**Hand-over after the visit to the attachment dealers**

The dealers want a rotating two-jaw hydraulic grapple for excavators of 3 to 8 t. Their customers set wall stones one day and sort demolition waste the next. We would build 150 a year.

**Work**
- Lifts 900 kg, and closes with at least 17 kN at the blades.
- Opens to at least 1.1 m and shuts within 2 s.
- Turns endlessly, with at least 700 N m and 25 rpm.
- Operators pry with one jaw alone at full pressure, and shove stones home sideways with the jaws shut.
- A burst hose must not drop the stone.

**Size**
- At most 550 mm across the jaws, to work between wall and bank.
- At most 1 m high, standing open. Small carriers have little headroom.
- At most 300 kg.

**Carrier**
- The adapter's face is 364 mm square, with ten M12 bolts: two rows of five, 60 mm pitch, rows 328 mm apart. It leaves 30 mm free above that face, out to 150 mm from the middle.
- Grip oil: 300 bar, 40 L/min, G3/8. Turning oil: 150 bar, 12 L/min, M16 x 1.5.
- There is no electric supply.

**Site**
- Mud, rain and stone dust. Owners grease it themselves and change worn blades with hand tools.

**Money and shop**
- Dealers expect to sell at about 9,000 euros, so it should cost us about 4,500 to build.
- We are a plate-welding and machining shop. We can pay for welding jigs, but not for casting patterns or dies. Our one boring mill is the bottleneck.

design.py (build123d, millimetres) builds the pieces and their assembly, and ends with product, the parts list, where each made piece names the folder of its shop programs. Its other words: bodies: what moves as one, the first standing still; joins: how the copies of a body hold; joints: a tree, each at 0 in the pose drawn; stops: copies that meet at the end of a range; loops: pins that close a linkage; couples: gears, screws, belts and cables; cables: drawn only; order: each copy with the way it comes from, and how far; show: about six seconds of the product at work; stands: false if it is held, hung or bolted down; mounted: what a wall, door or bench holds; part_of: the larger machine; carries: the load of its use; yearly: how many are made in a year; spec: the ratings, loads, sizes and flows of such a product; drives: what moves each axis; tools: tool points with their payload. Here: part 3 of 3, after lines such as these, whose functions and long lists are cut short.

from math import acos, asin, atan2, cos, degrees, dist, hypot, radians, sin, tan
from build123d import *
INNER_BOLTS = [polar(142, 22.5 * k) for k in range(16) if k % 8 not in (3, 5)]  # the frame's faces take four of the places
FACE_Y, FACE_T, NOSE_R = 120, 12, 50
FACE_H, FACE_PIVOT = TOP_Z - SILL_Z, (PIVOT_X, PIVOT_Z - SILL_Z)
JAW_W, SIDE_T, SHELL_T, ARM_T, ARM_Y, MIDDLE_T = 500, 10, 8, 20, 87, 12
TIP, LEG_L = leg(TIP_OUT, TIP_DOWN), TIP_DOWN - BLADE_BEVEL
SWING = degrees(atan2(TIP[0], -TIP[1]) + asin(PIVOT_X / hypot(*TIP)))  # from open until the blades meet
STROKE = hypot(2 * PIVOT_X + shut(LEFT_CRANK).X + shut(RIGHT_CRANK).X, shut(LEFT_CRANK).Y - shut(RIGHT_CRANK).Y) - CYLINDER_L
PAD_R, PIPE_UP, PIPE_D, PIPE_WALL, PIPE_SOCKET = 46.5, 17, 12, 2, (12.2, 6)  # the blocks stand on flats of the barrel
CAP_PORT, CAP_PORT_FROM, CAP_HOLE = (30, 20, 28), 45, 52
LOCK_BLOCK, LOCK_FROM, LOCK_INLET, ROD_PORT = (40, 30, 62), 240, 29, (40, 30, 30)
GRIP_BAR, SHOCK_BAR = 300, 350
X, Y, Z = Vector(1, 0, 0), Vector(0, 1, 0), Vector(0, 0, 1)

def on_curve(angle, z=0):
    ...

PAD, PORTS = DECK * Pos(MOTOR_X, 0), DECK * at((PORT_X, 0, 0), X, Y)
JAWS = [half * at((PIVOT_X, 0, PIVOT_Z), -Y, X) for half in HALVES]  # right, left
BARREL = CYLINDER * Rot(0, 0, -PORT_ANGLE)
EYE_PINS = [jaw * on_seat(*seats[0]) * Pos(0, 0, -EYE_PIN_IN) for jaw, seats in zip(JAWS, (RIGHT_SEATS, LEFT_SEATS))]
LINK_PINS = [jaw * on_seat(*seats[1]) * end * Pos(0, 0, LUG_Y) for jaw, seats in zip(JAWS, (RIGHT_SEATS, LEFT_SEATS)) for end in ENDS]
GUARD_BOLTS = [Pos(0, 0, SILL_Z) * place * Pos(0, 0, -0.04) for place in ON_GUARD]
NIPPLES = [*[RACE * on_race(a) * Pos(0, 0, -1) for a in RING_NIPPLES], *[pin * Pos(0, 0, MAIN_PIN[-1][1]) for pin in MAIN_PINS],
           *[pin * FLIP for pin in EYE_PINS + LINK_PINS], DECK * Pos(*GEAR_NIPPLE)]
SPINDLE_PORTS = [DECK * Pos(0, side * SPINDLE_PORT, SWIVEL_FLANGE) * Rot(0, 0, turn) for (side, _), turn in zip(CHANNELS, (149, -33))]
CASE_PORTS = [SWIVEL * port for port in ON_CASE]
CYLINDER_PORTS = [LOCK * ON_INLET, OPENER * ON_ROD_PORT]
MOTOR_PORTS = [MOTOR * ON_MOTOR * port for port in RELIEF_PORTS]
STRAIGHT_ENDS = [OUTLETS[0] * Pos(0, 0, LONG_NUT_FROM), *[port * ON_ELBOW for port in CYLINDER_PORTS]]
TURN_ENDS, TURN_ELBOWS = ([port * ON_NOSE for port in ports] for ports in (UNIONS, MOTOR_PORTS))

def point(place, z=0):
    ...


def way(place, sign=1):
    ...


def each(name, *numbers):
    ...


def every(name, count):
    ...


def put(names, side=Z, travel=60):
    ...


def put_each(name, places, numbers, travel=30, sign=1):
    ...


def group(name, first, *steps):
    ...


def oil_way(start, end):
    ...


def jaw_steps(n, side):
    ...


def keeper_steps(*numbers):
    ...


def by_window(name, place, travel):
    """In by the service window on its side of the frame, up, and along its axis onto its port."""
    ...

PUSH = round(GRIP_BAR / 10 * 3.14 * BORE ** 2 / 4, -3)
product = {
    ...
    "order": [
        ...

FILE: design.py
        jaw_steps(1, "Right"),
        jaw_steps(2, "Left"),
        group("feed", "Feed pipe-1", put("Lock block-1", X), put("Cap port-1", -X)),
        group("gland", "Gland-1", put("Rod seal-1", X), put("Wiper-1", X), put("Gland back-up ring-1", -X), put("Gland O-ring-1", -X)),
        group("piston", "Piston-1", put("Piston seal-1", -X), put("Guide ring-2", X)),
        group("rod", "Piston rod-1", put("Cylinder eye-1", X), put("Eye bush-3", Y), put("Eye bush-4", -Y), put("@gland", -X, 300),
              *[put(ring, -X) for ring in ("Rod back-up ring-2", "Rod O-ring-1", "Rod back-up ring-1")], put("@piston", -X), put("Piston set screw-1", -Y), put("Guide ring-1", -X)),
        group("cylinder", "Barrel-1", put("@feed", way(CYLINDER_PORTS[0])), put("Rod port-1", way(CYLINDER_PORTS[1])), put("Cylinder cap-1", -X),
              put("Eye bush-1", Y), put("Eye bush-2", -Y), put("Lock cartridge-1", X), put("@rod", X, 300), *put_each("Elbow adapter", CYLINDER_PORTS, (1, 2))),
        group("front link", "Link rod-1", put(each("Link bush", 1, 2), -Y)),
        group("rear link", "Link rod-2", put(each("Link bush", 3, 4), Y)),
        group("jaws", "@right jaw", put("@front link", -X, 100), put("@rear link", -X, 100), *put_each("Link pin", LINK_PINS, (1, 2), 70),
              put("@left jaw", -X, 100), *put_each("Link pin", LINK_PINS, (3, 4), 70), *keeper_steps(3, 4, 5, 6),
              put("@cylinder", Z, 150), *put_each("Cylinder pin", EYE_PINS, (1, 2), 230), *keeper_steps(1, 2)),
        group("spindle", "Swivel spindle-1", *[put(seal, -Z) for seal in each("Swivel seal", 3, 2, 1)]),
        group("pinion", "Pinion-1", put(["Bearing inner ring-1", "Bearing outer ring-1"])),
        group("motor", ["Motor-1", "Motor shaft-1"], put("Key-1", way(PORTS)), put("@pinion", -Z), put("Pinion washer-1", -Z), put("Lock washer-1", -Z), put("Pinion bolt-1", -Z),
              put("Motor valve-1", way(PORTS, -1)), put(every("Motor valve screw", 2), way(PORTS, -1)), *put_each("Motor adapter", MOTOR_PORTS, (1, 2))),
        group("cover", "Front cover-1", put("Data plate-1", -Y), put(every("Rivet", 4), -Y)),
        group("right pin", "Main pin-1", put("Dowel-1", -X)),
        group("left pin", "Main pin-2", put("Dowel-2", X)),
        {"put": ["@frame"]},
        put("Swivel plate-1"), put(every("Swivel plate screw", 4)), put("Swivel case-1"), put("Small V-ring-1"),
        *[by_window(name, port, 12) for n, port in enumerate(CASE_PORTS) for name in (f"Grip adapter-{5 + n}", f"Elbow hose end-{3 + n}")],
        put("@head", Z, 80),
        *[{"put": [f"Inner race screw-{n}"], "path": [[0, 0, -FACE_H - 40]] if abs(y) < FACE_Y else [[0, 0, -40], [0, y / 2, 0]]} for n, (_, y) in enumerate(INNER_BOLTS, 1)],
        put("@spindle", Z, 250), put(every("Spindle screw", 4)), put(each("Grip adapter", 3, 4)), put("Elbow hose end-1", Z, 120), put("Elbow hose end-2", Z, 120),
        put("@motor", Z, 200),
        *[{"put": [f"Motor {name}-{n}"], "path": [[0, 0, 42], [0, side * 25, 0], [0, 0, 130]]} for name in ("washer", "screw") for n, side in ((1, 1), (2, -1))],
        *put_each("Motor hose end", TURN_ENDS, (1, 2), 12), *put_each("Motor hose elbow", TURN_ELBOWS, (1, 2), 12),
        put(["Front inlet cap-1", "Rear inlet cap-1", "Front port cap-1", "Rear port cap-1"], way(PORTS, -1)),
        put("@jaws", -Z, 300), *[put(each("Pivot shim", 2 * n - 1, 2 * n), way(jaw * on_curve(-30)), 80) for n, jaw in enumerate(JAWS, 1)],
        put("@right pin", Y, 340), put("@left pin", -Y, 340), *put_each("Pin washer", JAWS, (1, 2), 50), *put_each("Pin nut", JAWS, (1, 2), 50),
        *put_each("Grease nipple", NIPPLES, (3, 4)), *[by_window(f"Straight hose end-{n}", STRAIGHT_ENDS[n - 1], 30) for n in (2, 3)],
        put("Guard plate-1", -Z), *put_each("Guard bolt", GUARD_BOLTS, (1, 2, 3, 4)),
        put("@cover", -Y), put(every("Cover washer", 4), -Y), put(every("Cover screw", 4), -Y),
        put("Rear cover-1", Y), put(each("Cover washer", 5, 6, 7, 8), Y), put(each("Cover screw", 5, 6, 7, 8), Y),
    ],
    "show": [{"move": {"rotate": -40}, "seconds": 0.8}, {"move": {"grip": STROKE}, "seconds": 1.8}, {"move": {"rotate": 140}, "seconds": 1.8},
             {"move": {"grip": 0}, "seconds": 1.6}, {"move": {"rotate": 0}, "seconds": 1.4}],
    "carries": [{"on": ["Blade-1", "Blade-2"], "newtons": 9000}],
    "stands": False,
    "mounted": ["Top flange-1"],
    "part_of": "excavator of 3 to 8 t",
    "spec": {
        "size": [1256, JAW_W, 871],
        "grams": 250000,
        "loads": [{"in": "Barrel-1", "bar": SHOCK_BAR}, {"in": "Swivel case-1", "bar": GRIP_BAR}],
        "work": [{"drive": "grip", "by": "fluid", "out": "right jaw", "travel": round(SWING), "newtons": 17000 * hypot(*TIP), "rated": PUSH}],  # at least 17 kN at the blades
        "flows": [*[oil_way(point(top, -2), point(side, -2)) for top, side in zip(SPINDLE_PORTS, CASE_PORTS)],
                  oil_way(point(CYLINDER_PORTS[0], -2), point(BARREL * Pos(PAD_R - 3, 0, CAP_HOLE))),
                  oil_way(point(CYLINDER_PORTS[1], -2), point(CYLINDER_PORTS[1], -ROD_PORT[0] - 3))],
        "mates": [*[[inlet, "G3/8"] for inlet in every("Grip adapter", 2)], *[[union, "M16x1.5"] for union in every("Bulkhead union", 2)]],
    },
}
